Hand-over after the visit, for the design office.

The customer assembles small valve parts by hand and wants a linear indexing workstation with four handling stations. It carries his nests past the stations in steps. Operators stand along the front and add parts by hand.

**Nests:** his own, 80 mm across the line, 110 mm along it and up to 70 mm high, 3 kg with the part. At least ten must be in reach at once, with their feet 900 to 1100 mm above the floor. They come back empty.

**Pace:** one assembly every 4 s, and a step to the next nest within 0.5 s. Step length must change from the control. Stops must repeat within 0.2 mm. A later press will push down on any nest with 2 kN.

**Stations:** every gripper handles 0.2 kg.
1. Takes a part lying on its side, stands it up, turns it half round and places it.
2. Places one part from above, while another goes in level at the next nest.
3. Gives a started M6 nut (10 mm across flats) its last turn, to 0.8 N·m.
4. Places at any angle, anywhere in a field 100 mm along the line by 180 mm across.

For the first three, parts wait up to 90 mm from the nests' centre line.

**Site:** dry assembly hall, 230 V single phase, 2 kW, air at 6 bar. Floor space is 2300 x 1100 mm, and the lift takes 600 kg. The customer's line provides the guards; its switches join our stop circuit. We need a category 1 stop to EN 60204-1. Without air, no head may sink and no part may drop. Dropped nuts must not reach the electrics, and must be cleared from the front.

We expect 25 a year at a middle price, with longer versions later.

The maker is a special-machine builder with sheet-metal, welding, machining and plastics shops. Outside it can call on foundries, forges, extruders, moulders, printers, coaters and automation catalogues.

The designer's answer:

## What the steps and the press demand

With nests up to 110 mm long I set the pitch at 120 mm. A step at 4 m/s² takes 2 x √(0.12/4) = 0.35 s and peaks at 0.69 m/s.

The press is the other large load. Its 2 kN must go into rails under the nests, not into whatever pulls them.

## Getting ten nests and four heads into 1100 mm

| Choice | Taken | Alternative, and why it loses |
|---|---|---|
| Path | Belt loop standing on edge, return run underneath | A dial with four heads 360 mm apart on its rear half needs a 344 mm radius. With 470 mm for the heads it fills the whole 1100 mm depth before any frame, and it cannot be lengthened |
| | | A flat loop puts the return run at least 191 mm beside the working run. In front it keeps the operators off the nests; behind, it takes the room where the heads stand |
| Step | Servo | A cam indexer fixes the step length |
| Station axes | Air cylinders between stops; servos where place or torque varies | All electric adds ten drives, for moves with two end positions |
| Table | Aluminium, 151 kg | Steel of the same 0.056 m³ weighs 438 kg and breaks the 600 kg limit |

The loop has 1500 mm between shafts and carries 30 carriers. Eleven lie wholly on the upper straight, and two more stop at its ends. The carriers' tops are 999 mm above the floor.

Nests return upside down. A 70 mm nest then reaches 21 mm below the table's top, so the table has a slot of 1750 x 110 mm. The ledges that carry the return run leave 82 mm between them for the 80 mm nests.

## Pulling and carrying the nests

Two AT10 belts, 25 mm wide, run on 60-tooth pulleys with a pitch radius of 95.5 mm.

- **Friction:** an average of 25 carriers on the straights x 3.4 kg x 9.81 x 0.2 = 167 N, or 16 N·m.
- **Acceleration:** about 107 kg x 4 m/s² x 0.0955 m = 41 N·m.
- **Available:** 2.4 N·m x 16, less losses, gives 36 N·m continuous. The peak is 105 N·m, and the gearbox is rated at 110.
- **Duty:** 57 N·m speeding up and 25 braking, 0.17 s each in 4 s, is 13 N·m rms.
- **Shaft:** 105 N·m in the 22 mm end gives 50 MPa.

The carriers slide on 3 mm acetal strips on steel rails. At the end stops a strip still reaches 29 mm past the carrier's middle. Leaving out the carrier's cross slot, the press load there spreads over 78 x 7.75 mm a side, which is 1.7 MPa on average and about 3.5 MPa at the strip's end. Acetal side guides are set to 0.05 mm of play a side, and their lips hold the carriers down.

The walls come in three sections a side. A longer version repeats the 600 mm middle section, which is five pitches.

## One cylinder for seven moves

A 16 mm bore at 6 bar pushes with 121 N and pulls with 104 N. The heaviest lift, at station 3, carries about 4 kg, or 39 N. A 100 mm stroke covers the 90 mm to the waiting parts, and screwed stops with shock absorbers trim it.

Six of the seven share one slide layout on a size 15 ball guide. Station 3 needs two guide blocks on each slide. Its spindle hangs 150 mm beside the lift. With its motor, arm and part, about 3.3 kg acts 166 mm out and makes 5.4 N·m. On the lift that is 90 N a block over their 60 mm spacing; on the reach the two blocks share it in roll.

The nut sits in a socket formed by two closing fingers. Pins between them take the side force, so torque passes by shape. The spindle gives 1 N·m and has one turn each way.

Station 4 has two tubular linear motors, 20 N continuous and 67 N peak, for 120 x 200 mm of travel. About 4.2 kg rides on the reach, so 67 N gives 16 m/s².

The swivel, turning heads, grippers, compact slide and ball guides are bought. At this volume we would not make them cheaper.

## Materials and processes for 25 a year

Nothing here repays a mould or a casting pattern.

| Pieces | Material | Process, and what it asks |
|---|---|---|
| Frame | S235 tube | Sawn and welded; the ten pads under the table are faced afterwards |
| Doors, corner panels | DC01, 1.5 mm | Laser, bend, powder; open corners at the bends |
| Floor, control plate, trays, pans | Galvanised sheet | Laser; trays and pans bent |
| Table | 6061 plate, 31.75 mm | Too big for our mill: plasma cut, drilled in a jig |
| Walls, carriers, slide housings, most station parts | 6061 | Milled; pocket corners carry the cutter's radius |
| Columns, spacers | 6061 tube | Sawn; spacers faced to length |
| Pulleys, pistons, cylinder caps | 6061 | Turned; pulley teeth milled |
| Rails | C45 | Sawn bar, top ground |
| Shafts | C45 | Turned |
| Guides, strips | Acetal | Routed or sawn |
| Hood, shaft covers, chain arm | 5052 sheet | Laser; hood and arm bent |
| Piston rods | Stainless 303 | Turned and ground |

## When the air or the power goes

A stop button vents the air and brakes the drives; 0.5 s later motor torque is removed. Stopping from 0.69 m/s at 4 m/s² takes 0.17 s.

Check valves in the ports lock the four lifts and the swivel. Springs hold all five grippers shut with 20 N; station 1's turning gripper must be ordered with that force too. With rubber pads at a friction of 0.5, that holds 20 N against the part's 2 N. The nut's socket has no pads; at a friction of 0.15 it still holds 6 N.

## Hoses and cables over moving heads

Tubes and leads rise through the table. For the hanging heads of stations 2 and 3 they continue inside hollow columns, then in 22 mm hoses that arch across. Station 4 uses an energy chain. Above the table, the transfer's motor and encoder leads run apart from the air lines.

Controls stand on one plate behind the doors. Three trays under the slot catch what falls, and come out through the front. Two frame tubes cross the slot between the trays, and from a bare tube a nut could roll off beside a tray, so each tube carries a rimmed pan, held by a magnet foil glued under it. Once the middle tray is out, the pans pull inward off their tubes and follow it.

## Building it, and changing a belt

1. Weld the frame, fit floor and feet, screw down the table and erect the columns.
2. Lay the transfer's front wall flat. Add spacers, shafts, pulleys and bare belts, then close it with the rear wall.
3. Tension the belts, lay the strips, screw on the carriers one by one and set the guides to them.
4. Mount the drive, and screw the transfer to the table from below.
5. Add stations, controls, pans, trays and panels.

The bearings' outer rings slide in their housings, so with the transfer on the bench and its drive off, the rear wall comes off for a belt change.

## Check against the brief

| Target | Verdict |
|---|---|
| 2300 x 1100 mm | Met: 2050 x 990 |
| 600 kg | To be tested: estimate 540 without nests; 30 loaded nests add 90, so they must travel separately |
| Ten nests, 900 to 1100 mm high | Met: 11, at 999 mm |
| Nest size | To be tested: 1 mm a side on the return run, where only the belts and the pulleys' rims keep the carriers in line |
| Step in 0.5 s | To be tested: 0.35 s calculated |
| Adjustable step | Met: the servo takes it from the control |
| Repeat within 0.2 mm | To be tested: 3 arcmin of gearbox play is 0.08 mm at the belt |
| Assembly every 4 s | To be tested: station 1, the slowest, adds up to 2.5 s plus the step |
| 2 kN press | Met for strength: at most 3.5 MPa on acetal that yields near 65, 3.1 kN on a rail's M8 screw tightened to about 16, and 6 MPa in the table; the table alone would sag about 0.3 mm, so ask what the press allows |
| Parts 90 mm away | Met: 100 mm strokes |
| Part stood up, turned half round | Met: 90° swivel, 180° turn |
| Two parts at neighbouring nests | Met: grippers 120 mm apart |
| Field 100 x 180 mm, any angle | Met: 120 x 200, half a turn each way |
| Nut, 0.8 N·m | Met for torque: 1 N·m. The socket is 6 mm deep, so over a fully enclosed nut, 5.2 mm high, the thread may stand out only 0.8 mm; its length must be asked for, or the socket made deeper |
| 0.2 kg, nothing drops or sinks | Parts: met by calculation, 20 N or 6 N against 2 N; station 1's gripper spring to be tested. Heads: not shown, as trapped air can leak past valves and piston seals; leakage to be tested, and any axis that creeps needs a mechanical lock |
| 2 kW | To be tested: the servo controller and the two power supplies are rated at 1830 W together, before losses; with the 72 V drives at their 18.8 A peak it is 2220 W, so the control must keep that peak out of the transfer's step |
| Category 1 stop | Sequence provided, with the line's guard switches in series with the stop buttons; to be tested with the line |
| Dropped nuts | Met under the slot: three trays, and a pan on each of the two frame tubes between them. The pans' 12 mm rims and the 1 mm foil below them stand in a 15 mm gap under the table, and the 2 mm left is too low for a nut 5.2 mm high. Trays and pans come out through the front. Elsewhere the table's cable grommets stand partly open round their leads, and need closing |
| Longer versions | Met for the walls, with one dowel hole in each added section reamed to slide; table, rails and belts change |
| Middle price | Not costed: quotes and shop hours are still to be added up |

Weak spots still open:

- At station 2 the raised fingertips clear a 70 mm nest by 11 mm, so a part may hang no lower than that. The customer must say how far his do; more needs a longer lift.
- The level feed beside it places its part 45 mm above the carrier, and its fingers' screws reach down to 25 mm. A nest taller than that must be open to the rear there; his nest drawings must show it.
- Station 1 must be fed 1263 mm above the floor, 175 to 225 mm beside its nest. The customer must say whether his feeder can; if not, the swivel's height and the length of its arm must change.
- Station 4's reach runs on one guide block, with about 10 N·m on it at full stretch. The block's rated moment and the sag at the fingers are to be worked out.
- Its cross stops see about 3.1 J at 1 m/s, and 0.4 J more if the motor still pushes with its 67 N. They are rated at 3.5 J, so nothing is left over: fit stronger absorbers or lower the top speed before release.

design.py (build123d, millimetres) builds the pieces and their assembly, and ends with product, the parts list, where each made piece names the folder of its shop programs. Part 1 of 6:

FILE: design.py
"""Indexing assembly machine: an over-under belt transfer on a base cabinet, with four handling stations."""

import math
from collections import defaultdict
from contextlib import contextmanager
from functools import cache

from build123d import *


RIGHT, LEFT, BACK, FRONT, UP, DOWN = (1, 0, 0), (-1, 0, 0), (0, 1, 0), (0, -1, 0), (0, 0, 1), (0, 0, -1)

# Metric threads: pitch, tap drill, clearance hole, cap screw head, counterbore
PITCH = {3: 0.5, 4: 0.7, 5: 0.8, 6: 1, 8: 1.25, 10: 1.5, 12: 1.75, 16: 2}
CORE = {3: 2.5, 4: 3.3, 5: 4.2, 6: 5, 8: 6.8, 10: 8.5, 12: 10.2, 16: 14}
CLEAR = {3: 3.4, 4: 4.5, 5: 5.5, 6: 6.6, 8: 9, 10: 11, 12: 13.5, 16: 17.5}
HEAD = {3: 5.5, 4: 7, 5: 8.5, 6: 10, 8: 13, 10: 16, 12: 18}
COUNTERBORE = {3: 6, 4: 8, 5: 10, 6: 11, 8: 14}
SUNK_HEAD = 2.24  # ISO 10642, times the thread's diameter
DRILL_POINT = math.tan(math.radians(31))  # 118 degrees
LEAD_IN, PRESS, SLIP = 0.5, 0.02, 0.01
PIN_L = {3: 10, 5: 16, 8: 24}  # a round dowel and a diamond pin locate each module on the one before it
DIAMOND = {3: (0.02, 0.5), 5: (0.03, 0.7), 8: (0.05, 1)}  # its head's undersize and the width of its lands: they take up 0.09, 0.14 and 0.24 in the holes' distance
RIVET_NUTS, WIDE_M6 = {5: (7, 12), 6: (9, 15), 8: (11, 17)}, 7.5  # hole and length; the clearance hole over a welded frame

# ---------------------------------------------------------------- base cabinet
TABLE_L, TABLE_W, TABLE_CORNER, TABLE_TOP = 2050, 990, 200, 730
TABLE_T = 31.75
TABLE_UNDER = TABLE_TOP - TABLE_T
NEST_SLOT = (1750, 110)  # lets nests 80 high pass on the return run
# Three trays under the slot keep chips off the controls, and come out through the doors
CHIP_TRAY_W, CHIP_TRAY_H, CHIP_TRAY_RIM, CHIP_TRAY_SCREW = 116, 50, 17, (30, 67)
CHIP_TRAYS = {"Chip tray": (984, [0]), "End chip tray": (340, [-718, 718])}  # length, places
NUT_PAN, MAGNET_FOIL = (54, 132, 12), (36, 120, 1)  # on each tube that crosses the slot, between the trays and the table's pads
TABLE_SCREWS, TABLE_SCREW_WAY = (-620, 0, 620), 20
CABINET_X, CABINET_Y, CABINET_CORNER = 995, 465, 167
PANEL_PITCH, PANEL_GAP, PANEL_H, PANEL_DEPTH, PANEL_T, PANEL_R = 530, 3, 633, 20, 1.52, 1.9
PANEL_W = PANEL_PITCH - PANEL_GAP
DOORS = (-PANEL_PITCH, 0, PANEL_PITCH)
CORNER_HALF = CABINET_CORNER / math.sqrt(2)
CORNER_WING = CABINET_X - CABINET_CORNER - 1.5 * PANEL_PITCH - PANEL_GAP / 2
CORNER_TAB, RELIEF = 200, 2
LOCK_Z, LOCK_X, LOCK_BARREL, LOCK_HOLE = 645, 172, 16, 18
PIN_X, PIN_IN, PIN_HOLE, PANEL_PIN, CATCH_X = 200, 13, 6, 10, 50  # the panels stand on pins, and a magnet keeps each upright when it is unlocked
PANEL_EARTH, FLOOR_EARTH, TABLE_EARTH, EARTH_RING = 60, (-160, -120), (250, -40), 1
FOOT_X, FOOT_W, FOOT_L, FOOT_H = 732, 75, 96, 53
FLOOR_T, FLOOR_INSET = 2.28, 5
DECK = FOOT_H + FLOOR_T
TUBE, TUBE_TALL, TUBE_WALL, TUBE_R, PAD_T = 50.8, 76.2, 3.175, 6, 15.875  # the welded frame
RING_X, RING_Y = CABINET_X - PANEL_DEPTH, CABINET_Y - PANEL_DEPTH
RING_CORNER = CABINET_CORNER - PANEL_DEPTH * (2 - math.sqrt(2))
RING_PAD, TABLE_PAD, TABLE_PAD_Y = (63, 31.75, 5), 15, 107  # the table lies on these ten pads alone, which are faced after welding
RING_TOP = TABLE_UNDER - RING_PAD[2]
RING_Z = RING_TOP - TUBE_TALL / 2
LEG_Y = RING_Y - TUBE / 2
LEG_L = RING_TOP - TUBE_TALL - DECK - PAD_T
CROSS_X, CROSS_L = 520, 2 * (RING_Y - TUBE)
CROSS_TOP = TABLE_UNDER - TABLE_PAD
UPRIGHT_Y, UPRIGHT_L = 60, CROSS_TOP - DECK - 2 * TUBE
SPUR_L, SPUR_Y, SPUR_SCREW, BOTTOM_SCREWS = 212, 230, 76, (-265, 0, 265)  # carry the floor sheet where the panels stand on it
SPUR_X = FOOT_X + (TUBE + SPUR_L) / 2
FLOOR_SCREWS = [*[(x, y) for x in BOTTOM_SCREWS for y in (-LEG_Y, LEG_Y)], *[(x, 0) for x in (-FOOT_X, -CROSS_X, CROSS_X, FOOT_X)],
                *[(s * (SPUR_X + SPUR_SCREW), y) for s in (-1, 1) for y in (-SPUR_Y, SPUR_Y)]]
GLANDS, GLAND_HOLE = {"mains": (-850, 120), "line": (-620, -60), "air": (620, -60), "exhaust": (620, -120), "drain": (390, -60)}, 20.5
GROMMET_HOLE = 25
ISOLATOR_AT, ISOLATOR = (-870, 190), (80, 68, 70)  # the main switch stands on the table in its own box
GROMMETS = {"station 1": (-775, 205), "head 1": (-772, 250), "low slide": (-560, 200), "station 4": (230, 232), "servo": (640, 150), "isolator": ISOLATOR_AT,
            "rear stop": (-120, 360), "drive stop": (590, 50), "reference": (-830, 20)}
# A stop button at each end of the transfer and one behind the stations; reset and start beside the first
STOP_BUTTONS, START_BOX, BOX_SCREWS = {"reference": (-965, -50), "drive stop": (670, 50), "rear stop": (-200, 390)}, (-965, 70), (-42, 42)
CABLE_CLAMP, CLAMPED = (20, 26, 12), ("head 1", "station 4")  # bore, its distance from the screw, height; the looms that swing are clamped under the table

# The mounting plate and what stands on it, in the plate's own x and y
CONTROL_PLATE, CONTROL_T, CONTROL_Z = (1100, 480), 2.66, 365
CONTROL_SCREWS = (-215, 215)
HAT_RAIL_L, HAT_RAIL_X, HAT_RAIL_Y, HAT_RAIL_SCREWS = 500, -240, (130, -120), (-230, 230)
DUCT_L, DUCT_W, DUCT_H, DUCT_SCREWS = 960, 50, 60, (-400, 400)
# Clipped on a rail: width, height, depth, rail, places along it
CLIPPED = {"Circuit breaker": (36, 85, 70, 0, [-455]), "Contactor": (45, 78, 86, 0, [-405, -355]),
           "Safety relay": (23, 100, 115, 0, [-310]), "Control supply": (40, 125, 115, 0, [-265]),
           "Drive supply": (110, 125, 150, 0, [-180]), "Terminal strip": (90, 55, 45, 0, [-70]),
           "PLC": (160, 100, 75, 1, [-380]), "Axis drive": (26, 146, 106, 1, [-240, -195, -150, -105]),
           "Branch fuses": (36, 80, 60, 1, [-65]), "Brake chopper": (30, 110, 100, 1, [-24])}
# Screwed on by two lugs: width, height, depth, x, y
SCREWED = {"Mains filter": (50, 110, 45, 50, 135), "Servo controller": (60, 160, 150, 130, 135),
           "Braking resistor": (40, 140, 25, 225, 135), "Valve terminal": (260, 90, 60, 185, -120),
           "Air service unit": (100, 150, 70, 410, -130), "Earth bar": (24, 120, 14, 28, -140)}
LUG_OUT, LUG_T = 8, 3
BOARD, BOARD_T, BOARD_AT, BOARD_POST = (122, 60), 1.6, (360, 130), 10
BOARD_HOLES = [(x, y) for x in (-56, 0, 56) for y in (-25, 25)]
SOCKETS_X, SOCKETS_Y, TERMINALS, TERMINAL_PITCH = [11.25 * k for k in range(-4, 5) if k], 24.5, [(-55.5, 12), (-55.5, -7)], 5.08

# ---------------------------------------------------------------- transfer; x, y, z from the middle between its shafts
BELT_Y, SHAFT_Z, SHAFT_X = -172, 889, 750
TRANSFER_L, MODULE_L = 1780, 600
WALL_IN, WALL_T, WALL_H, WALL_CORNER = 72, 25.4, 268, 45
WALL_OUT, WALL_BOTTOM = WALL_IN + WALL_T, TABLE_TOP - SHAFT_Z
WALL_TOP = WALL_BOTTOM + WALL_H
WALL_SCREWS, WALL_DOWELS, JOINT_DOWEL = (-820, -400, -200, 200, 400, 820), (-260, 260), 45  # a round dowel and a diamond pin, both in the middle section
DOWEL, DOWEL_L = 8, PIN_L[8]
COVER, COVER_T, COVER_R, COVER_Z, COVER_SCREW = 124, 3.04, 6.5, 8, 57  # a cutter leaves the recess's corners round
COVER_X = {-1: -SHAFT_X, 1: SHAFT_X + 15}
TOOTH_PITCH, TEETH, BELT_W, BELT_SPAN = 10, 60, 25, 26.5  # AT10, two belts
PITCH_R = TEETH * TOOTH_PITCH / (2 * math.pi)
PULLEY_R, BELT_BACK, TOOTH_H, TOOTH_TIP, TOOTH_FLANK = PITCH_R - 0.91, 2, 2.5, 5, 25
HALF_TURN = TEETH * TOOTH_PITCH / 2
BELT_L = 4 * SHAFT_X + 2 * HALF_TURN
PULLEY_W, PULLEY_RIM, PULLEY_RIM_R, PULLEY_BORE, PULLEY_HOLES = 26, 2, 97, 60, (6, 60, 40)
CARRIER_PITCH, CARRIER_L, CARRIER_W, CARRIER_T, CARRIER_UNDER, CARRIER_PHASE = 120, 118, 100, 12, 98, 30
CARRIER_TOP = CARRIER_UNDER + CARRIER_T
LUG_W, LUG_SLOT, NEST_HOLES, NEST_PINS = 10, 5, (35, 25), (5, 6)  # unlike pins, so that a nest goes on one way
REBATE_W, REBATE_Z, GUIDE_LIP = 3, 8, (2.5, 8.2)  # the side guides reach over the carriers' edges
SHAFT_D, SHAFT_COLLAR, SHAFT_END, SHAFT_END_Y = 35, 42, 22, 108
BEARING_BORE, BEARING_RACE, BEARING_D, BEARING_W = 30, 46, 62, 16  # ball bearing 6206
BALL_ROW = (55, 9)
HOUSING, HOUSING_T, HOUSING_SCREW, SPIGOT, SPIGOT_L, HOUSING_GRIP = 98, 18, 38, 72, 4, 13
BEARING_Y, SPIGOT_FIT = WALL_IN - HOUSING_T, SPIGOT - 0.15
HOUSING_SCREWS = [(x, z) for x in (-HOUSING_SCREW, HOUSING_SCREW) for z in (-HOUSING_SCREW, HOUSING_SCREW)]
SLACKEN, TIGHTEN = 10, 3  # the belts' tensioner
TENSION_X, TENSION_BLOCK, TENSION_IN, TENSION_SCREWS = -822, (18, 20, 60), HOUSING_T / 2, (-20, 20)
SPACERS = [(s * x, z) for s in (-1, 1) for x, z in ((560, 32), (370, -40), (230, 32))]
SPACER_D, SPACER_BORE, SPACER_GRIP, SPACER_SEAT = 25.4, 12.7, 12, 2
RAIL_L, RAIL_W, RAIL_H, LEDGE, RAIL_SCREW_Z = 1520, 31.75, 25.2, 2, 78.5  # the rails run on to the shafts
RAIL_SCREWS = (-660, -370, -110, 110, 370, 660)
STRIP, STRIP_BEVEL = (746, RAIL_W - LEDGE, 3), 60  # the carriers slide on acetal
RAIL_TOP = CARRIER_UNDER - STRIP[2]
SIDE_GUIDE, SIDE_GUIDE_X, RETURN_GUIDE, RETURN_GUIDE_X = (758, 21.5, 11), 381, (684, 31, 15), 343
SIDE_GUIDE_SCREWS, RETURN_GUIDE_SCREWS = range(-330, 331, 110), (-300, 0, 300)
GUIDE_PLAY, GUIDE_HOLE, GUIDE_GRIP = 0.05, (5.2, 9), 6.5  # a side; the guides are set to a carrier in their wide holes
GUIDE_Y = WALL_IN - CARRIER_W / 2 - GUIDE_PLAY - SIDE_GUIDE[1] / 2
LIP_L = 2 * (SHAFT_X - CARRIER_PITCH / 2 - SIDE_GUIDE_X)  # the lips end where a carrier's tail rises on the pulley
SIDE_RAMP, LIP_RAMP, RETURN_GUIDE_BEVEL = (2, 8), (1.8, 20), 45  # lead the carriers in: rise and length, degrees
RETURN_Z = -CARRIER_TOP - 0.1 - RETURN_GUIDE[2] / 2
REFERENCE = (-830, -67)  # on the return pulley's arc, where the gaps between the carriers stand open
FLANGE, FLANGE_L, FLANGE_BORE, FLANGE_SPIGOT, FLANGE_GRIP = 110, 64, 85, 90, 13
FLANGE_SCREWS = [(x, z) for x in (-47, 47) for z in (-20, 20)]
GEARBOX, GEARBOX_L, GEARBOX_SPIGOT, GEARBOX_SCREW, GEAR_RATIO = 90, 94, 70, 50 / math.sqrt(2), 16
MOTOR, MOTOR_L, MOTOR_SCREW, MOTOR_SHAFT, MOTOR_PLUGS = 70, 130, 28, 14, (80, 110)
COUPLING_D, COUPLING_L, COUPLING_Y, COUPLING_SCREW, KEY_WAY = 82, 78, 77, (25, 11), 9

# ---------------------------------------------------------------- pneumatic slide; x from the anchor, z from the rail's seat
BAR_L, BAR_W, BAR_T, BAR_HOLES = 180, 30, 16, (10, 50, 90, 130, 170)
BALL_RAIL, BALL_RAIL_GRIP, BALL_RAIL_HOLES = (15, 10), 5.5, (30, 70, 110, 150)  # miniature ball guide, size 15
BLOCK_L, BLOCK_W, BLOCK_TOP, BLOCK_X = 58.8, 32, 16, 42
BLOCK_SCREWS, BLOCK_GRIP = [(x, y) for x in (-12.5, 12.5) for y in (-12.5, 12.5)], 21.5
TWIN_BLOCKS, LONG_BAR_L = (BLOCK_X, 102), 240  # both slides of station 3 run on two blocks
LONG_BAR_HOLES, TWIN_RAIL_HOLES = (*BAR_HOLES, 210), (*BALL_RAIL_HOLES, 190, 230)
BAR_PINS, RAIL_EDGE = [(110, 9), (150, -9)], (3, 1.5)  # dowels in the bar's back; the edge that a rail is laid against
SLIDE_L, SLIDE_W, SLIDE_SKIRT, SLIDE_TOP, SLIDE_EDGE, SLIDE_GAP = 145, 38, 6, 41, 3, 6
BORE, BORE_Z, STROKE, ROD = 16, 28, 100, 6
CAP_D, CAP_HEAD, CAP_THREAD, CAP_L, CAP_PINS = 21, 4.6, 18, 11, (-7, 7)
PISTON_L, PISTON_THREAD, ROD_IN_PISTON, ROD_IN_ANCHOR, ROD_SHOULDER = 15, 10.3, 9, 18, 5
PISTON_GROOVES = {"seal": (6, 8.5, 11), "guide": (10.7, 13.7, 13)}  # from, to, diameter
MAGNET = (12, 15.5, 4)
PISTON_X = SLIDE_GAP + (SLIDE_L + STROKE - PISTON_L) / 2
BUSH_D, BUSH_L, ROD_SEAL_D, ROD_SEAL_L = 8, 6, 10, 3
CHAMBER, SEAL_RAMP = CAP_L + 3.5, math.radians(15)  # the ports open into the wider chambers, ahead of the seal's lead-in
PORTS = (13.2, SLIDE_L - 13.2)
MAGNET_X = PISTON_X - SLIDE_GAP + MAGNET[2] / 2
SWITCH_GROOVE, SWITCH_L = (6, 3.5, 76, 129), 20  # the switches slide in a dovetail: width, depth, degrees, length
FITTINGS = {"Air fitting": (5, 9, 20), "Holding valve": (5, 12, 24), "Small fitting": (3, 6, 9)}  # thread, diameter, length
NOSE_SCREWS = [(y, z) for y in (-14, 14) for z in (-7, 7)]  # about the bore
NOSE_PINS = (-14.5, 14.5)
BACK_SCREWS = [(72, 12.5), (102, -12.5)]
ANCHOR_T, ANCHOR_TOP, ANCHOR_SCREWS = 12, 36, (-8, 8)
STOP_Y, STOP_EAR, STOP_LUG = -28, -36, 12
DOG, DOG_Z, DOG_SCREWS, DOG_SEAT, DOG_GRIP = (16, 15.5), (-14, 34), (20, 29), 1.5, 11.5  # keyed in a groove
STOP_LENGTHS = {"Short stop": 36, "Middle stop": 60, "Long stop": 80, "Extra long stop": 110}
PLUNGER, STOP_STROKE = (3, 14), 6
SLEEVE_NUT = (14, 70, 12)  # locks the upper stop of station 4: diameter, length, thread
BRACKET_T, BRACKET_RISE, TALL_RISE, BRACKET_PITCH, BRACKET_OVER = 12, 37, 72, 40, 10
TALL_FOOT, TALL_WEB, TALL_NOTCH, NOSE_GRIP = 80, 19, 8.4, 7.5  # under the hood

# ---------------------------------------------------------------- stands, hoses and grippers
COLUMN, COLUMN_WALL, COLUMN_PITCH = 38.1, 6.35, 65
CLAMP_W, CLAMP_H, CLAMP_END, CLAMP_GRIP, CLAMP_SCREW, CLAMP_SLIT, PINCH = 56, 30, 32, 27, 18, 2, 25.5
SINGLE_H, SINGLE_BACK, SINGLE_SCREW = 55, 75, -50
CLAMP_PIN = (13, 19)
PLATE_T, WAY_HOLE = 15, 16
HOSE, HOSE_BORE, HOSE_SCREW = 22, 25, 5  # each end is locked in a ribbed bush
HOLDER, HOLDER_SOCKET, HOLDER_AXIS = (74, 30, 34), 10, 17
POST, POST_RING, POST_SCREWS = (30, 74, 46), (20, 67, 84), (10, 34)
EYE_T, EYE_OUT, EYE_RIM, EYE_SCREWS = 10, 52, 17, (-10, 10)
GRIPPER_SCREWS, GRIPPER_GRIP, JAW_STROKE = (-9.5, 9.5), 24, 3
GRIPPER_PILOT, GRIPPER_PORTS = (8, 3), (-7, -17)
SMALL_GRIPPER, ROUND_GRIPPER = (26, 28, 28), (42, 40)
JAW_IN, JAW_OUT, JAW_W, JAW_H, FINGER_T, FINGER_IN = 3.5, 11.5, 8, 10, 5, 6
FINGER_L, LONG_FINGER_L, FINGER_PAD = 24, 50, (1, 10)
# The spindle's fingers shut to a socket for a hexagon of 10 (ISO 4032 M6); two pins between them take the torque's side force
SOCKET, SOCKET_W, SOCKET_IN, SOCKET_H, SOCKET_PIN = (10.15, 6, 2.7), 16, 3.3, 18, (4.5, 12, 20)

# ---------------------------------------------------------------- station 1: reach, swivel, lift and turning gripper
X1, COLUMNS_1, SEAT_1, SWIVEL_Z = -720, 134.5, 1205, 1263
BASE_Y, BASE_W, BASE_T, RISER, RISER_SCREWS = (-35, 200), 60, 16, (155, 20), (12, 34)
SADDLE_Y, SADDLE_W, SADDLE_T, SADDLE_WALL, BLOCK_1 = (5, 149), 68, 8, 20, 99
SWIVEL_L, SWIVEL_CAP, SWIVEL_OUT, SWIVEL_SCREWS = 124, 35, 45, [(-24, 22), (24, -22)]
SWIVEL_SWITCHES = (12, 40, 7)
ADAPTER, ADAPTER_EAR, ADAPTER_EARS, ADAPTER_SCREWS = (36, 45, 30), (64, 8), (-26, 26), (-10, 10)
COMPACT_W, COMPACT_Z, COMPACT_CASE, COMPACT_TABLE, COMPACT_STROKE = 42, (-105, 64), 20, 14, 50
TURRET, TURRET_Z, TURRET_FACE, TURRET_SCREWS = 36, -95, -56, (-12, 12)
SWIVEL_PORTS = [(-SADDLE_W / 2, y, 10) for y in (-30, -90)]
COMPACT_PORTS = [(-COMPACT_W / 2, -COMPACT_CASE / 2, z) for z in (30, -50)]
TURRET_PORTS = [(-TURRET / 2, y, z) for y in (-7, 7) for z in (-9, -19)]
SADDLE_CLAMP = (-27, 52)

# ---------------------------------------------------------------- station 2: reach, lift, and the low slide beside them
X2, TOOL_2, SEAT_2, OUT_2, LIFT_2 = -360, -112, 1208, 40, 50
COLUMNS_2, POST_2 = (-420, 0), (-430, 51)
PLATE_2 = (-448, -345, -42, 125)
STEM, STEM_FLANGE = (19, 28, 70), 8
LOW_X, LOW_ANCHOR, LOW_SEAT, LOW_TOOL, LOW_OUT = -480, 31, 1030, -58, 36
ARM_T, ARM_NOSE, ARM_TAIL = 12, (14, 28), 250
LOOM_BLOCK, LOOM_BLOCK_X, LOOM_BLOCK_SCREWS, LOOM_RISE = (16, 28, 13), 195, (-9, 9), 7
PEDESTAL, PEDESTAL_Y, PEDESTAL_CAP, PEDESTAL_SCREWS, CAP_SCREWS = (76.2, 101.6), 160, 30, (-30, 30), (-29, 29)
PEDESTAL_PINS = (-28, 28)

# ---------------------------------------------------------------- station 3: reach, lift and spindle
X3, TOOL_3, SEAT_3, OUT_3, LIFT_3, SPINDLE_X = -30, -119, 1181, 47, 80, 120
COLUMNS_3, SINGLE_3, POST_3, SHORT_TOP = (-60.5, 60), (-74, -12), (-108, 14), 1100
PLATE_3 = (-140, 5, -40, 88)
BEAM_W, BEAM_Y, BEAM_SCREWS, BEAM_PINS = 50, (-40, 235), (-25, 75), [(12, -5), (12, 55)]
HOOD_L, HOOD_W, HOOD_SIDE, HOOD_BACK, HOOD_T = 406, 50, 56, (170, 40), 1.52
KNUCKLE, KNUCKLE_SCREWS = (44, 30, 45), (-12, -25)
SPINDLE_ARM, SPINDLE_HOLE, SPINDLE_SCREWS, STAY_X, ARM_CHEEK = (44, 32), 35, (-25, 25), 71, 6
SPINDLE_PORTS = [(0, 21.5, z) for z in (34, 48)]
SPINDLE_MOTOR_X, SPINDLE_TOP, SPINDLE_CASE_H, SPINDLE_NOSE = 46, 232, 40, -39
STAY, STAY_TOP, STAY_SCREW = (8, 30), 210, 201

# ---------------------------------------------------------------- station 4: cross axis, reach, lift and turning head
X4, TOOL_4, LIFT_4, CROSS_STROKE, REACH_4 = 360, -78, 80, 120, (-64, 136)
COLUMNS_4, CROSS_Y = (190.5, 320.5), 124
TRAY, TRAY_T, TRAY_WINDOW = (131, 461, 84, 275), 9.53, (143, 441, 184, 252)
BED, BED_FLOOR, BED_POCKET, BED_GROOVES = (131, 461, 84, 164, 1166), 15, (151, 451, 89, 159), (14, 28, 42)
CROSS_RAIL_Y, CROSS_BLOCKS, CROSS_MOTOR = 106, (295, 395), (345, 141)
CROSS_RAIL_X, CROSS_RAIL_L, CROSS_RAIL_HOLES = 135, 300, tuple(range(35, 300, 40))
BOSSES, STRIKER, CARRIAGE_CLAMP = ((273, 317), (377, 424)), (280, 289, 135, 155, 15), (290, 206)
CARRIAGE, CARRIAGE_Z, CARRIAGE_T = (271, 450, 84, 216), 1168, 8
STATOR, STATOR_AXIS, STATOR_SCREWS, SLIDER_D, SLIDER_L, LONG_SLIDER_L = (110, 32, 39), 23, (-48, 48), 12, 300, 340
# Past the controller's limits each servo slide runs 2 free, and then into a shock absorber
FREE_RUN, BUFFER_L, BUFFER_STROKE, BUFFER_X, BUFFER_Z = 2, 46, 8, 30, (23, 41)
BUFFER_BLOCK, BUFFER_FOOT, BUFFER_SCREWS, BUFFER_GRIP = (17, 112, 142, 50), (97, 159, 9), (104, 152), 5
CROSS_OVER, REACH_OVER = FREE_RUN + STOP_STROKE, FREE_RUN + BUFFER_STROKE
RAM_L, RAM_W, RAM_T, RAM_EAR, RAM_MOTOR_X, RAM_STOP_T = 280, 30, 14, 10, -33, 10
RAM_RAIL_HOLES = tuple(range(20, RAM_L, 40))
RAM_HEAD, RAM_HEAD_SCREWS, RAM_NOSE = (40, 155, 37), (30, 110), 24
TOOL_PLATE_T, TOOL_PLATE_L, TURN_W, TURN_Z, TURN_SCREWS, TURN_NOSE = 8, 135, 38, (1150, 1240, 1319), [(-13, 1190), (13, 1228)], 55
TURN_PORTS = [(TURN_W / 2, 0, z) for z in (14, 26)]
CHAIN_X, CHAIN_W, CHAIN_H, CHAIN_BEND_Y, CHAIN_ENDS, CHAIN_FOOT, CHAIN_SCREWS = 425, 48, 24, 184, (85, 45), 12, (-10, 10)
CHAIN_ARM_T, CHAIN_ARM_R, CHAIN_ARM_DROP, CHAIN_ARM_BACK, CHAIN_ARM_NECK, CLINCH_HOLE = 3.04, 4, 52, 100, 30, 5.4

# Places that follow from the sizes above
BAR_BACK = BORE_Z + BAR_T
NOSE_2, NOSE_3 = TOOL_2 + BAR_BACK + BRACKET_T, TOOL_3 + BAR_BACK + BRACKET_T
ANCHOR_2, ANCHOR_3 = NOSE_2 + SLIDE_L + SLIDE_GAP + OUT_2, NOSE_3 + TALL_FOOT + SLIDE_L + SLIDE_GAP + OUT_3
TOP_1, TOP_2 = SEAT_1 - BASE_T, SEAT_2 - BAR_T - PLATE_T
BEAM_H = SEAT_3 - BAR_T - SHORT_TOP - PLATE_T
LOW_TOP = LOW_SEAT - SLIDE_TOP
BED_Z = SHORT_TOP + TRAY_T
CARRIAGE_TOP = CARRIAGE_Z + CARRIAGE_T
RAM_Z, RAM_Y = CARRIAGE_TOP + BLOCK_TOP, TOOL_4 + TURN_W / 2 + TOOL_PLATE_T + SLIDE_TOP + BAR_T + BRACKET_T
RAM_BLOCK_Y = RAM_Y + RAM_L - REACH_4[1] - REACH_OVER - math.ceil(BLOCK_L / 2)
RAM_MOTOR_Y = RAM_Y + RAM_EAR - REACH_4[0] + REACH_OVER + FREE_RUN + STATOR[0] / 2
NOSE_4 = RAM_Z + RAM_T + RAM_NOSE
ANCHOR_4 = NOSE_4 + BRACKET_RISE - BAR_HOLES[3]
CHAIN_ARM_Z = NOSE_4 + BRACKET_RISE + BRACKET_PITCH + BRACKET_OVER
CHAIN_LOW, CHAIN_HIGH = CARRIAGE_TOP + CHAIN_FOOT, CHAIN_ARM_Z + CHAIN_ARM_T + CHAIN_H


# ================================================================ features
def block(x0, x1, y0, y1, z0, z1, mode=Mode.ADD):
    with Locations(((x0 + x1) / 2, (y0 + y1) / 2, (z0 + z1) / 2)):
        Box(abs(x1 - x0), abs(y1 - y0), abs(z1 - z0), mode=mode)


def rod(d, start, way, length, mode=Mode.ADD):
    add(Solid.make_cylinder(d / 2, length, Plane(start, z_dir=way)), mode=mode)


def turned(profile, points=((0, 0, 0),), way=UP, mode=Mode.ADD):
    """Revolves an outline of (diameter, distance along way) at each point."""
    corners = [p for k, p in enumerate(profile) if p != profile[k - 1]]
    solid = Solid.revolve(Face(Wire.make_polygon([(d / 2, 0, z) for d, z in corners])), 360, Axis.Z)
    add([Plane(p, z_dir=way).location * solid for p in points], mode=mode)


def holes(profile, points, way):
    if points:
        turned([(0, 0), *profile, (0, profile[-1][1])], points, way, Mode.SUBTRACT)


def drilled(d, depth, points, way, blind=False):
    holes([(d, 0), (d, depth)] + [(0, depth + d / 2 * DRILL_POINT)] * blind, points, way)


def reamed(d, depth, points, way, blind=False):
    holes([(d + 2 * LEAD_IN, 0), (d, LEAD_IN), (d, depth)] + [(0, depth + d / 2 * DRILL_POINT)] * blind, points, way)


def pinned(d, points, way, press=False):
    """Blind holes for half a dowel each."""
    reamed(d - PRESS if press else d + SLIP, PIN_L[d] / 2 + 0.5, points, way, blind=True)


def tapped(size, depth, points, way):
    """A blind thread, with the tap drill two pitches deeper."""
    floor = depth + 2 * PITCH[size]
    holes([(size, 0), (size, depth), (CORE[size], depth), (CORE[size], floor), (0, floor + CORE[size] / 2 * DRILL_POINT)], points, way)


def counterbored(size, depth, grip, points, way):
    holes([(COUNTERBORE[size], 0), (COUNTERBORE[size], depth - grip), (CLEAR[size], depth - grip), (CLEAR[size], depth)], points, way)


def countersunk(size, depth, points, way):
    head = SUNK_HEAD * size
    holes([(head, 0), (CLEAR[size], (head - CLEAR[size]) / 2), (CLEAR[size], depth)], points, way)


def outline(corners):
    """A face through (x, y) or (x, y, radius) corners."""
    face = Face(Wire.make_polygon([c[:2] for c in corners]))
    for x, y, radius in (c for c in corners if len(c) == 3):
        face = face.fillet_2d(radius, [face.vertices().sort_by_distance((x, y, 0))[0]])
    return face


def rounded(x0, x1, y0, y1, radius):
    return outline([(x0, y0, radius), (x1, y0, radius), (x1, y1, radius), (x0, y1, radius)])


def oblong(x0, x1, y, width):
    """A slot between two centres on a line along x."""
    r = width / 2
    return Face(Wire([Edge.make_line((x0, y - r), (x1, y - r)), Edge.make_three_point_arc((x1, y - r), (x1 + r, y), (x1, y + r)),
                      Edge.make_line((x1, y + r), (x0, y + r)), Edge.make_three_point_arc((x0, y + r), (x0 - r, y), (x0, y - r))]))


def octagon(half_x, half_y, corner):
    quarter = [(half_x, half_y - corner), (half_x - corner, half_y)]
    half = quarter + [(-x, y) for x, y in quarter[::-1]]
    return half + [(-x, -y) for x, y in half]


def along_x(face, x0, x1, mode=Mode.ADD):
    """Extrudes a face drawn in (y, z)."""
    extrude(Plane.YZ.offset(x0) * face, x1 - x0, dir=RIGHT, mode=mode)


def along_y(face, y0, y1, mode=Mode.ADD):
    """Extrudes a face drawn in (x, z)."""
    extrude(Plane.XZ.offset(-y0) * face, y1 - y0, dir=BACK, mode=mode)


def along_z(face, z0, z1, mode=Mode.ADD):
    extrude(Plane.XY.offset(z0) * face, z1 - z0, dir=UP, mode=mode)


def folded(line, thickness, radius):
    """The section of a sheet whose outer face follows line, bending to the left."""
    points = [Vector(p) for p in line]
    normals = [(b - a).normalized().rotate(Axis.Z, 90) for a, b in zip(points, points[1:])]
    mitres = [(m + n) / (1 + m.dot(n)) for m, n in zip(normals[:1] + normals, normals + normals[-1:])]
    inner = [p + m * thickness for p, m in zip(points, mitres)]
    side = lambda row, r: [(p.X, p.Y, r) if 0 < k < len(row) - 1 else (p.X, p.Y) for k, p in enumerate(row)]
    return outline(side(points, radius + thickness) + side(inner, radius)[::-1])


def hexagon(across_flats):
    r = across_flats / math.sqrt(3)
    return outline([(r * math.cos(k * math.pi / 3), r * math.sin(k * math.pi / 3)) for k in range(6)])


def frame(origin, x=RIGHT, z=UP):
    return Plane(origin, x_dir=x, z_dir=z).location


def square(half):
    return [(a, b) for a in (-half, half) for b in (-half, half)]


def against(way):
    return tuple(-v for v in way)


# ================================================================ base cabinet
def box_tube(length, w, h):
    """Hollow section along x, about its middle."""
    along_x(rounded(-w / 2, w / 2, -h / 2, h / 2, TUBE_R), -length / 2, length / 2)
    w, h = w - 2 * TUBE_WALL, h - 2 * TUBE_WALL
    along_x(rounded(-w / 2, w / 2, -h / 2, h / 2, TUBE_R - TUBE_WALL), -length / 2, length / 2, Mode.SUBTRACT)


def ring_rail(length, locks, screws=()):
    """A mitred side of the frame's top ring; length is that of its outer face, at -y."""
    mitre = TUBE * math.tan(math.radians(22.5))
    with BuildPart() as part:
        box_tube(length + 10, TUBE, TUBE_TALL)
        plan = [(-length / 2 - mitre / 2, -TUBE), (length / 2 + mitre / 2, -TUBE), (length / 2 - 1.5 * mitre, TUBE), (-length / 2 + 1.5 * mitre, TUBE)]
        along_z(outline(plan), -TUBE_TALL, TUBE_TALL, Mode.INTERSECT)
        drilled(RIVET_NUTS[8][0], TUBE_WALL, [(x, -TUBE / 2, LOCK_Z - RING_Z) for x in locks], BACK)
        drilled(CLEAR[12], TUBE_WALL, [(x, 0, TUBE_TALL / 2) for x in screws], DOWN)
        drilled(TABLE_SCREW_WAY, TUBE_WALL, [(x, 0, -TUBE_TALL / 2) for x in screws], UP)
    return part.part


@cache
def make_long_rail():
    return ring_rail(2 * (RING_X - RING_CORNER), [door + x for door in DOORS for x in (-LOCK_X, CATCH_X, LOCK_X)], TABLE_SCREWS)


@cache
def make_end_rail():
    return ring_rail(2 * (RING_Y - RING_CORNER), (-LOCK_X, CATCH_X, LOCK_X))


@cache
def make_corner_rail():
    return ring_rail(RING_CORNER * math.sqrt(2), (0, CATCH_X))


def plain_tube(length, h, nuts=()):
    """Square-cut tube; in its underside a vent for welding, and holes for M6 rivet nuts."""
    with BuildPart() as part:
        box_tube(length, TUBE, h)
        drilled(RIVET_NUTS[6][0], TUBE_WALL, [(x, 0, -h / 2) for x in nuts], UP)
        drilled(RIVET_NUTS[5][0], TUBE_WALL, [(length / 4, 0, -h / 2)], UP)
    return part.part


@cache
def make_top_cross():
    return plain_tube(CROSS_L, TUBE)


@cache
def make_leg():
    return plain_tube(LEG_L, TUBE_TALL)


@cache
def make_bottom_rail():
    return plain_tube(2 * FOOT_X - TUBE_TALL, TUBE, BOTTOM_SCREWS)


@cache
def make_bottom_cross():
    return plain_tube(CROSS_L, TUBE, [0])


@cache
def make_bottom_spur():
    return plain_tube(SPUR_L, TUBE, [SPUR_SCREW])


@cache
def make_upright():
    return plain_tube(UPRIGHT_L, TUBE, [CONTROL_Z + z - (DECK + TUBE + UPRIGHT_L / 2) for z in CONTROL_SCREWS])


@cache
def make_foot_pad():
    with BuildPart() as part:
        block(-TUBE_TALL / 2, TUBE_TALL / 2, -TUBE / 2, TUBE / 2, 0, PAD_T)
        drilled(16, PAD_T, [(0, 0, 0)], UP)
    return part.part


@cache
def make_table_pad():
    with BuildPart() as part:
        block(-TUBE / 2, TUBE / 2, -TUBE_TALL / 2, TUBE_TALL / 2, 0, TABLE_PAD)
    return part.part


@cache
def make_ring_pad():
    length, w, h = RING_PAD
    with BuildPart() as part:
        block(-length / 2, length / 2, -w / 2, w / 2, 0, h)
        drilled(CLEAR[12], h, [(0, 0, 0)], UP)
    return part.part


def chip_tray_holes(name):
    inset, y = CHIP_TRAY_SCREW
    return [(a * (CHIP_TRAYS[name][0] / 2 - inset), b * y) for a, b in square(1)]


def chip_tray(name):
    """z = 0 is its rim, which lies under the table."""
    x, y, h, t, bend = CHIP_TRAYS[name][0] / 2, CHIP_TRAY_W / 2, CHIP_TRAY_H, PANEL_T, PANEL_R + PANEL_T
    side = [(y - t, t - h, PANEL_R), (y - t, 0, bend), (y + CHIP_TRAY_RIM, 0), (y + CHIP_TRAY_RIM, -t), (y, -t, PANEL_R), (y, -h, bend)]
    with BuildPart() as part:
        along_x(outline(side + [(-c[0], *c[1:]) for c in side[::-1]]), bend - x, x - bend)
        along_y(folded([(-x, -t), (-x, -h), (x, -h), (x, -t)], t, PANEL_R), bend - y, y - bend)
        drilled(CLEAR[5], t, [(*p, 0) for p in chip_tray_holes(name)], DOWN)
    return part.part


@cache
def make_chip_tray():
    return chip_tray("Chip tray")


@cache
def make_end_chip_tray():
    return chip_tray("End chip tray")


@cache
def make_nut_pan():
    """z = 0 is its underside, which a magnet foil holds on a top cross."""
    x, y, h, t, bend = NUT_PAN[0] / 2, NUT_PAN[1] / 2, NUT_PAN[2], PANEL_T, PANEL_R + PANEL_T
    with BuildPart() as part:
        along_x(folded([(-y, h), (-y, 0), (y, 0), (y, h)], t, PANEL_R), bend - x, x - bend)
        along_y(folded([(-x, h), (-x, 0), (x, 0), (x, h)], t, PANEL_R), bend - y, y - bend)
    return part.part


FEET = [(x, y) for x in (-FOOT_X, FOOT_X) for y in (-LEG_Y, LEG_Y)]
# Each panel's place: the middle of its lower outer edge, with y pointing into the cabinet
DOOR_PLACES = [Rot(0, 0, a) * Pos(x, -CABINET_Y, DECK) for a in (0, 180) for x in DOORS]
END_PLACES = [Rot(0, 0, a) * Pos(0, -CABINET_X, DECK) for a in (90, -90)]
CORNER_PLACES = [Pos(sx * (CABINET_X - CABINET_CORNER / 2), sy * (CABINET_Y - CABINET_CORNER / 2), DECK) * Rot(0, 0, a)
                 for sx, sy, a in ((1, -1, 45), (1, 1, 135), (-1, 1, 225), (-1, -1, 315))]
PINS = [(at * Pos(x, PIN_IN, 0)).position for at in DOOR_PLACES + END_PLACES for x in (-PIN_X, PIN_X)]
PINS += [(at * Pos(0, PIN_IN, 0)).position for at in CORNER_PLACES]


@cache
def make_floor_sheet():
    with BuildPart() as part:
        corner = CABINET_CORNER - FLOOR_INSET * (2 - math.sqrt(2))
        along_z(outline(octagon(CABINET_X - FLOOR_INSET, CABINET_Y - FLOOR_INSET, corner)), 0, FLOOR_T)
        drilled(20, FLOOR_T, [(x, y, 0) for x, y in FEET], UP)
        drilled(WIDE_M6, FLOOR_T, [(x, y, 0) for x, y in FLOOR_SCREWS], UP)
        drilled(GLAND_HOLE, FLOOR_T, [(*p, 0) for p in GLANDS.values()], UP)
        drilled(5, FLOOR_T, [(p.X, p.Y, 0) for p in PINS] + [(*FLOOR_EARTH, 0)], UP)
    return part.part


# The stands: middle of each twin clamp, the direction of its two columns, and the height of their tops
TWINS = [((X1, COLUMNS_1), BACK, TOP_1), (COLUMNS_2, BACK, TOP_2), (COLUMNS_3, RIGHT, SHORT_TOP),
         *[((x, CROSS_Y), RIGHT, SHORT_TOP) for x in COLUMNS_4]]
WAY_2, WAY_3 = (COLUMNS_2[0], COLUMNS_2[1] + COLUMN_PITCH / 2), SINGLE_3


def clamp_screws(middle, way):
    return [(middle[0] + s * CLAMP_SCREW * way[1], middle[1] + s * CLAMP_SCREW * way[0]) for s in (-1, 1)]


def clamp_pins(middle, way, head=False):
    along, across = CLAMP_PIN[0], CLAMP_PIN[1] * (-1 if head else 1)
    return [(middle[0] + s * (along * way[0] - across * way[1]), middle[1] + s * (along * way[1] + across * way[0])) for s in (-1, 1)]


SINGLE_SCREWS = clamp_screws((SINGLE_3[0] + SINGLE_SCREW, SINGLE_3[1]), RIGHT)
WALL_FEET = [(x, BELT_Y + s * (WALL_IN + WALL_T / 2)) for s in (-1, 1) for x in WALL_SCREWS]
TABLE_DOWELS = [(x, BELT_Y - WALL_IN - WALL_T / 2) for x in WALL_DOWELS]
TRAY_SCREWS = [(middle + x, BELT_Y + y) for name, (_, along) in CHIP_TRAYS.items() for middle in along for x, y in chip_tray_holes(name)]
TABLE_BOXES = [*STOP_BUTTONS.values(), START_BOX, ISOLATOR_AT]
TABLE_CLAMPS = [(GROMMETS[name][0], GROMMETS[name][1] + CABLE_CLAMP[1]) for name in CLAMPED]


@cache
def make_table():
    with BuildPart() as part:
        along_z(outline([(*c, 20) for c in octagon(TABLE_L / 2, TABLE_W / 2, TABLE_CORNER)]), -TABLE_T, 0)
        length, width = NEST_SLOT
        along_z(rounded(-length / 2, length / 2, BELT_Y - width / 2, BELT_Y + width / 2, 20), -TABLE_T, 0, Mode.SUBTRACT)
        tapped(12, 20, [(x, y, -TABLE_T) for x in TABLE_SCREWS for y in (-LEG_Y, LEG_Y)], UP)
        drilled(CLEAR[10], TABLE_T, [(x, y, 0) for x, y in WALL_FEET], DOWN)
        reamed(DOWEL - PRESS, DOWEL_L / 2, [(x, y, 0) for x, y in TABLE_DOWELS], DOWN, blind=True)
        tapped(8, 16, [(x, y, 0) for middle, way, _ in TWINS for x, y in clamp_screws(middle, way)] + [(x, y, 0) for x, y in SINGLE_SCREWS], DOWN)
        drilled(CLEAR[8], TABLE_T, [(LOW_X, PEDESTAL_Y + y, 0) for y in PEDESTAL_SCREWS], DOWN)
        drilled(GROMMET_HOLE, TABLE_T, [(x, y, 0) for x, y in [*GROMMETS.values(), WAY_2, WAY_3]], DOWN)
        pinned(5, [(x, y, 0) for middle, way, _ in TWINS for x, y in clamp_pins(middle, way)] + [(LOW_X + x, PEDESTAL_Y, 0) for x in PEDESTAL_PINS], DOWN)
        tapped(5, 12, [(x, y + along, 0) for x, y in TABLE_BOXES for along in BOX_SCREWS], DOWN)
        tapped(4, 10, [(*p, -TABLE_T) for p in TABLE_CLAMPS], UP)
        tapped(5, 13, [(*p, -TABLE_T) for p in (TABLE_EARTH, *TRAY_SCREWS)], UP)
    return part.part


@cache
def make_door():
    """A tray with four flanges; its face lies at y = 0 and its lower edge at z = 0."""
    half, bend = PANEL_W / 2, PANEL_R + PANEL_T
    with BuildPart() as part:
        along_z(folded([(-half, PANEL_DEPTH), (-half, 0), (half, 0), (half, PANEL_DEPTH)], PANEL_T, PANEL_R), bend, PANEL_H - bend)
        along_x(folded([(PANEL_DEPTH, PANEL_H), (0, PANEL_H), (0, 0), (PANEL_DEPTH, 0)], PANEL_T, PANEL_R), bend - half, half - bend)
        drilled(LOCK_HOLE, PANEL_T, [(x, 0, LOCK_Z - DECK) for x in (-LOCK_X, LOCK_X)], BACK)
        drilled(PIN_HOLE, PANEL_T, [(x, PIN_IN, 0) for x in (-PIN_X, PIN_X)], UP)
        drilled(5, PANEL_T, [(PANEL_EARTH, PIN_IN, 0)], UP)
    return part.part


@cache
def make_corner_panel():
    wing, flange, bend = CORNER_WING / math.sqrt(2), PANEL_DEPTH / math.sqrt(2), PANEL_R + PANEL_T
    side = [(CORNER_HALF, 0), (CORNER_HALF + wing, wing), (CORNER_HALF + wing - flange, wing + flange)]
    with BuildPart() as part:
        along_z(folded([(-x, y) for x, y in side[::-1]] + side, PANEL_T, PANEL_R), 0, PANEL_H)
        block(-CORNER_TAB / 2 - RELIEF, CORNER_TAB / 2 + RELIEF, 0, PANEL_T, 0, bend + RELIEF, Mode.SUBTRACT)
        along_x(folded([(0, 2 * PANEL_DEPTH), (0, 0), (PANEL_DEPTH, 0)], PANEL_T, PANEL_R), -CORNER_TAB / 2, CORNER_TAB / 2)
        drilled(LOCK_HOLE, PANEL_T, [(0, 0, LOCK_Z - DECK)], BACK)
        drilled(PIN_HOLE, PANEL_T, [(0, PIN_IN, 0)], UP)
        drilled(5, PANEL_T, [(PANEL_EARTH, PIN_IN, 0)], UP)
    return part.part


def lug_screws(name):
    _, h, _, x, y = SCREWED[name]
    return [(x, y + s * (h / 2 + LUG_OUT)) for s in (-1, 1)]


CONTROL_NUTS = [(HAT_RAIL_X + x, y) for y in HAT_RAIL_Y for x in HAT_RAIL_SCREWS] + [(x, 0) for x in DUCT_SCREWS]
CONTROL_NUTS += [p for name in SCREWED for p in lug_screws(name)]
BOARD_POSTS = [(BOARD_AT[0] + x, BOARD_AT[1] + y) for x, y in BOARD_HOLES]


@cache
def make_mounting_plate():
    length, height = CONTROL_PLATE
    with BuildPart() as part:
        along_z(rounded(-length / 2, length / 2, -height / 2, height / 2, 8), -CONTROL_T, 0)
        drilled(WIDE_M6, CONTROL_T, [(x, y, 0) for x in (-CROSS_X, CROSS_X) for y in CONTROL_SCREWS], DOWN)
        drilled(RIVET_NUTS[5][0], CONTROL_T, [(x, y, 0) for x, y in CONTROL_NUTS], DOWN)
        drilled(4.2, CONTROL_T, [(x, y, 0) for x, y in BOARD_POSTS], DOWN)
    return part.part


@cache
def make_sensor_board():
    """Fuses the 24 V and fans it out to the end switches of the seven slides and to the valves"""
    with BuildPart() as part:
        block(-BOARD[0] / 2, BOARD[0] / 2, -BOARD[1] / 2, BOARD[1] / 2, 0, BOARD_T)
        drilled(3.2, BOARD_T, [(x, y, 0) for x, y in BOARD_HOLES], UP)
    return part.part


# ---------------------------------------------------------------- bought for the cabinet
@cache
def make_magnet_foil():
    w, length, h = MAGNET_FOIL
    with BuildPart() as part:
        block(-w / 2, w / 2, -length / 2, length / 2, 0, h)
    return part.part

@cache
def make_foot():
    with BuildPart() as part:
        along_z(rounded(-FOOT_W / 2, FOOT_W / 2, -FOOT_L / 2, FOOT_L / 2, 4), 0, FOOT_H)
        for s in (-1, 1):
            along_x(outline([(-40, 14), (40, 22), (40, 23), (-40, 15)]), s * FOOT_W / 2 - 1, s * FOOT_W / 2 + 1, Mode.SUBTRACT)
        along_y(Pos(-18, 26) * hexagon(10), -FOOT_L / 2, 10 - FOOT_L / 2, Mode.SUBTRACT)
        rod(16, (0, 0, FOOT_H), UP, FLOOR_T + PAD_T + 4)
    return part.part


LOCK_L = PANEL_DEPTH + RIVET_NUTS[8][1] + 1


@cache
def make_rivet_nut(size):
    hole, length = RIVET_NUTS[size]
    with BuildPart() as part:
        turned([(size + 0.2, 0), (hole + PRESS, 0), (hole + PRESS, length), (size, length), (size, size), (size + 0.2, size)])
    return part.part


@cache
def make_panel_lock():
    with BuildPart() as part:
        turned([(0, 1), (13, 1), (13, 4), (21, 4), (24, 2), (24, 0), (LOCK_BARREL, 0), (LOCK_BARREL, 2 - PANEL_DEPTH), (8, 2 - PANEL_DEPTH), (8, -LOCK_L), (0, -LOCK_L)])
        block(-3.5, 3.5, -3.5, 3.5, 1, 4)
    return part.part


CATCH_L = LOCK_L - PANEL_T


@cache
def make_panel_magnet():
    """Its stud is turned in until its face, z = 0, meets the panel."""
    with BuildPart() as part:
        turned([(0, 0), (16, 0), (16, -12), (8, -12), (8, -CATCH_L), (0, -CATCH_L)])
    return part.part


@cache
def make_grommet():
    with BuildPart() as part:
        turned([(20, 3), (32, 3), (34, 0), (GROMMET_HOLE + 0.2, 0), (GROMMET_HOLE + 0.2, -12), (20, -12)])
    return part.part


@cache
def make_gland():
    with BuildPart() as part:
        along_z(hexagon(24), 0, 16)
        turned([(0, 24), (16, 24), (22, 16), (20, 0), (20, -10), (0, -10)])
        drilled(10, 34, [(0, 0, 24)], DOWN)
    return part.part


@cache
def make_gland_nut():
    with BuildPart() as part:
        along_z(hexagon(26), -6, 0)
        drilled(20, 6, [(0, 0, 0)], DOWN)
    return part.part


@cache
def make_isolator_handle():
    top = ISOLATOR[2]
    with BuildPart() as part:
        along_z(rounded(-30, 30, -30, 30, 5), top, top + 6)
        rod(44, (0, 0, top + 6), UP, 8)
        along_z(rounded(-6, 6, -26, 26, 4), top + 14, top + 30)
    return part.part


def table_box(w, length, h):
    along_z(rounded(-w / 2, w / 2, -length / 2, length / 2, 6), 0, h)
    block(-9, 9, -50, 50, 0, LUG_T)
    drilled(CLEAR[5], LUG_T, [(0, y, 0) for y in BOX_SCREWS], UP)


@cache
def make_isolator():
    """Its cables come in from below."""
    with BuildPart() as part:
        table_box(*ISOLATOR)
        drilled(40, 20, [(0, 0, 0)], UP)
    return part.part


@cache
def make_earth_terminal():
    with BuildPart() as part:
        rod(10, (0, 0, 0), UP, EARTH_RING)
        block(3, 9, -2.5, 2.5, 0, EARTH_RING)
        block(8, 16, -2.5, 2.5, 0, 5)
        drilled(5.3, EARTH_RING, [(0, 0, 0)], UP)
    return part.part


@cache
def make_stop_box():
    with BuildPart() as part:
        table_box(68, 68, 50)
    return part.part


@cache
def make_push_button():
    with BuildPart() as part:
        turned([(0, 50), (28, 50), (28, 59), (22, 59), (22, 61), (0, 61)])
    return part.part


@cache
def make_cable_clamp():
    """Its screw is at the origin, and its lined ring stands out along y."""
    bore, out, h = CABLE_CLAMP
    with BuildPart() as part:
        along_z(rounded(-7, 7, -7, out, 3), 0, LUG_T)
        rod(bore + 6, (0, out, 0), UP, h)
        drilled(bore, h, [(0, out, 0)], UP)
        drilled(CLEAR[4], LUG_T, [(0, 0, 0)], UP)
    return part.part

@cache
def make_stop_button():
    with BuildPart() as part:
        turned([(0, 50), (26, 50), (26, 66), (40, 66), (40, 73), (30, 78), (0, 80)])
    return part.part


@cache
def make_hat_rail():
    """Top-hat rail 35 x 7.5, EN 60715."""
    with BuildPart() as part:
        half = [(13.5, 0), (13.5, 6.5), (17.5, 6.5), (17.5, 7.5), (12.5, 7.5), (12.5, 1)]
        along_x(outline(half + [(-y, z) for y, z in half[::-1]]), -HAT_RAIL_L / 2, HAT_RAIL_L / 2)
        drilled(CLEAR[5], 1, [(x, 0, 0) for x in HAT_RAIL_SCREWS], UP)
    return part.part


@cache
def make_wiring_duct():
    with BuildPart() as part:
        block(-DUCT_L / 2, DUCT_L / 2, -DUCT_W / 2, DUCT_W / 2, 0, DUCT_H)
        block(-DUCT_L / 2, DUCT_L / 2, 2 - DUCT_W / 2, DUCT_W / 2 - 2, 2, DUCT_H, Mode.SUBTRACT)
        with Locations((0, 0, DUCT_H / 2 + 10)), GridLocations(40, 0, DUCT_L // 40 - 1, 1):
            Box(24, DUCT_W, DUCT_H, mode=Mode.SUBTRACT)
        for x in DUCT_SCREWS:
            along_z(oblong(x - 3, x + 3, 0, CLEAR[6]), 0, 2, Mode.SUBTRACT)
    return part.part


@cache
def make_clipped(name):
    """A device for the top-hat rail, with its two rows of terminals."""
    w, h, depth = CLIPPED[name][:3]
    with BuildPart() as part:
        block(-w / 2, w / 2, -h / 2, h / 2, 3, depth - 14)
        block(-w / 2, w / 2, 15 - h / 2, h / 2 - 15, depth - 14, depth)
        block(-w / 2, w / 2, -17.5, 17.5, 3, 7.5, Mode.SUBTRACT)
        with Locations((0, 0, depth - 14)), GridLocations(12, h - 15, min(int(w // 12), 8), 2):
            Box(7, 7, 8, mode=Mode.SUBTRACT)
    return part.part


@cache
def make_screwed(name):
    """A device that stands on the mounting plate by two lugs."""
    w, h, depth = SCREWED[name][:3]
    with BuildPart() as part:
        block(-w / 2, w / 2, -h / 2, h / 2, 0, depth)
        block(-12, 12, -h / 2 - 2 * LUG_OUT, h / 2 + 2 * LUG_OUT, 0, LUG_T)
        drilled(CLEAR[5], LUG_T, [(0, s * (h / 2 + LUG_OUT), 0) for s in (-1, 1)], UP)
        if name == "Valve terminal":
            with Locations((0, 0, depth)), GridLocations(15, 0, 16, 1):
                Box(1, h, 60, mode=Mode.SUBTRACT)
        elif name == "Air service unit":
            block(-w / 2, w / 2, -h / 2, 10, LUG_T, depth, Mode.SUBTRACT)
            rod(44, (-24, 10, depth / 2), FRONT, 70)
            rod(40, (-24, 42, depth), UP, 18)
        else:
            with Locations((0, 0, depth)), GridLocations(0, h / 6, 1, 5):
                Box(w - 16, 8, 6, mode=Mode.SUBTRACT)
    return part.part


# ================================================================ transfer
def wall(section, side):
    """A wall's return (-1), middle (0) or drive (1) section, at the front (-1) or rear (1); its inner face is y = 0."""
    x0, x1 = sorted((section * MODULE_L / 2, section * TRANSFER_L / 2)) if section else (-MODULE_L / 2, MODULE_L / 2)
    inner, outer, outward, inward = 0, side * WALL_T, (0, side, 0), (0, -side, 0)
    here = lambda points, y: [(x, y, z) for x, z in points if x0 < x < x1]
    span = lambda a, b: sorted((side * a, side * b))
    shaft = section * SHAFT_X
    with BuildPart() as part:
        along_y(outline([(-TRANSFER_L / 2, WALL_BOTTOM), (TRANSFER_L / 2, WALL_BOTTOM), *[(x, z + WALL_TOP - WALL_H) for x, z in octagon(TRANSFER_L / 2, WALL_H, WALL_CORNER)[:4]]]), *span(0, WALL_T))
        block(x0, x1, -WALL_T, WALL_T, WALL_BOTTOM, WALL_TOP, Mode.INTERSECT)
        along_y(rounded(-RAIL_L / 2 - 10, RAIL_L / 2 + 10, RAIL_TOP - RAIL_H, RAIL_TOP + 0.3, COVER_R), *span(0, LEDGE), Mode.SUBTRACT)
        drilled(SPACER_D + 0.2, SPACER_SEAT, here(SPACERS, inner), outward)
        tapped(8, 15.5, here([(x, RAIL_SCREW_Z) for x in RAIL_SCREWS], side * LEDGE), outward)
        tapped(5, 16, here([(s * RETURN_GUIDE_X + x, RETURN_Z) for s in (-1, 1) for x in RETURN_GUIDE_SCREWS], inner), outward)
        tapped(10, 21, [(x, outer / 2, WALL_BOTTOM) for x in WALL_SCREWS if x0 < x < x1], UP)
        for x, way in ((x0, RIGHT), (x1, LEFT)):
            if abs(x) == MODULE_L / 2:
                reamed(DOWEL - PRESS * (not section), DOWEL_L / 2 + 0.5, [(x, outer / 2, JOINT_DOWEL)], way, blind=True)
        if side < 0:
            tapped(8, 15.5, here(SPACERS, side * SPACER_SEAT), outward)
            reamed(DOWEL + SLIP, DOWEL_L / 2 + 1, [(x, outer / 2, WALL_BOTTOM) for x in WALL_DOWELS if x0 < x < x1], UP, blind=True)
        else:
            counterbored(8, WALL_T, SPACER_GRIP, here(SPACERS, outer), inward)
            drilled(8, WALL_T, here([REFERENCE], outer), inward)
        if (section, side) == (1, 1):
            drilled(FLANGE_SPIGOT, WALL_T - SPIGOT_L, [(shaft, outer, 0)], inward)
            tapped(6, 14, [(shaft + x, outer, z) for x, z in FLANGE_SCREWS], inward)
            drilled(KEY_WAY, WALL_TOP, [(shaft + COUPLING_SCREW[0], COUPLING_Y + COUPLING_SCREW[1] - WALL_IN, WALL_TOP)], DOWN)  # reaches the coupling's inner screw
        elif section:
            x, half = COVER_X[section], COVER / 2 + 0.2
            along_y(rounded(x - half, x + half, COVER_Z - half, COVER_Z + half, COVER_R), *span(WALL_T - COVER_T, WALL_T), Mode.SUBTRACT)
            tapped(3, 8, [(x + a, outer - side * COVER_T, COVER_Z + b) for a, b in square(COVER_SCREW)], inward)
        if section > 0:
            drilled(SPIGOT, WALL_T, [(shaft, inner, 0)], outward)
            counterbored(8, WALL_T, HOUSING_GRIP, [(shaft + x, outer, z) for x, z in HOUSING_SCREWS], inward)
        if section < 0:
            slot = lambda x, z, width: oblong(shaft + x - TIGHTEN, shaft + x + SLACKEN, z, width)
            along_y(slot(0, 0, SPIGOT + 0.1), *span(0, WALL_T), Mode.SUBTRACT)
            for x, z in HOUSING_SCREWS:
                along_y(slot(x, z, CLEAR[8]), *span(0, WALL_T), Mode.SUBTRACT)
                along_y(slot(x, z, COUNTERBORE[8]), *span(HOUSING_GRIP, WALL_T), Mode.SUBTRACT)
            tapped(6, 14, [(TENSION_X, inner, z) for z in TENSION_SCREWS], outward)
    return part.part


@cache
def make_front_return_wall():
    return wall(-1, -1)


@cache
def make_front_middle_wall():
    return wall(0, -1)


@cache
def make_front_drive_wall():
    return wall(1, -1)
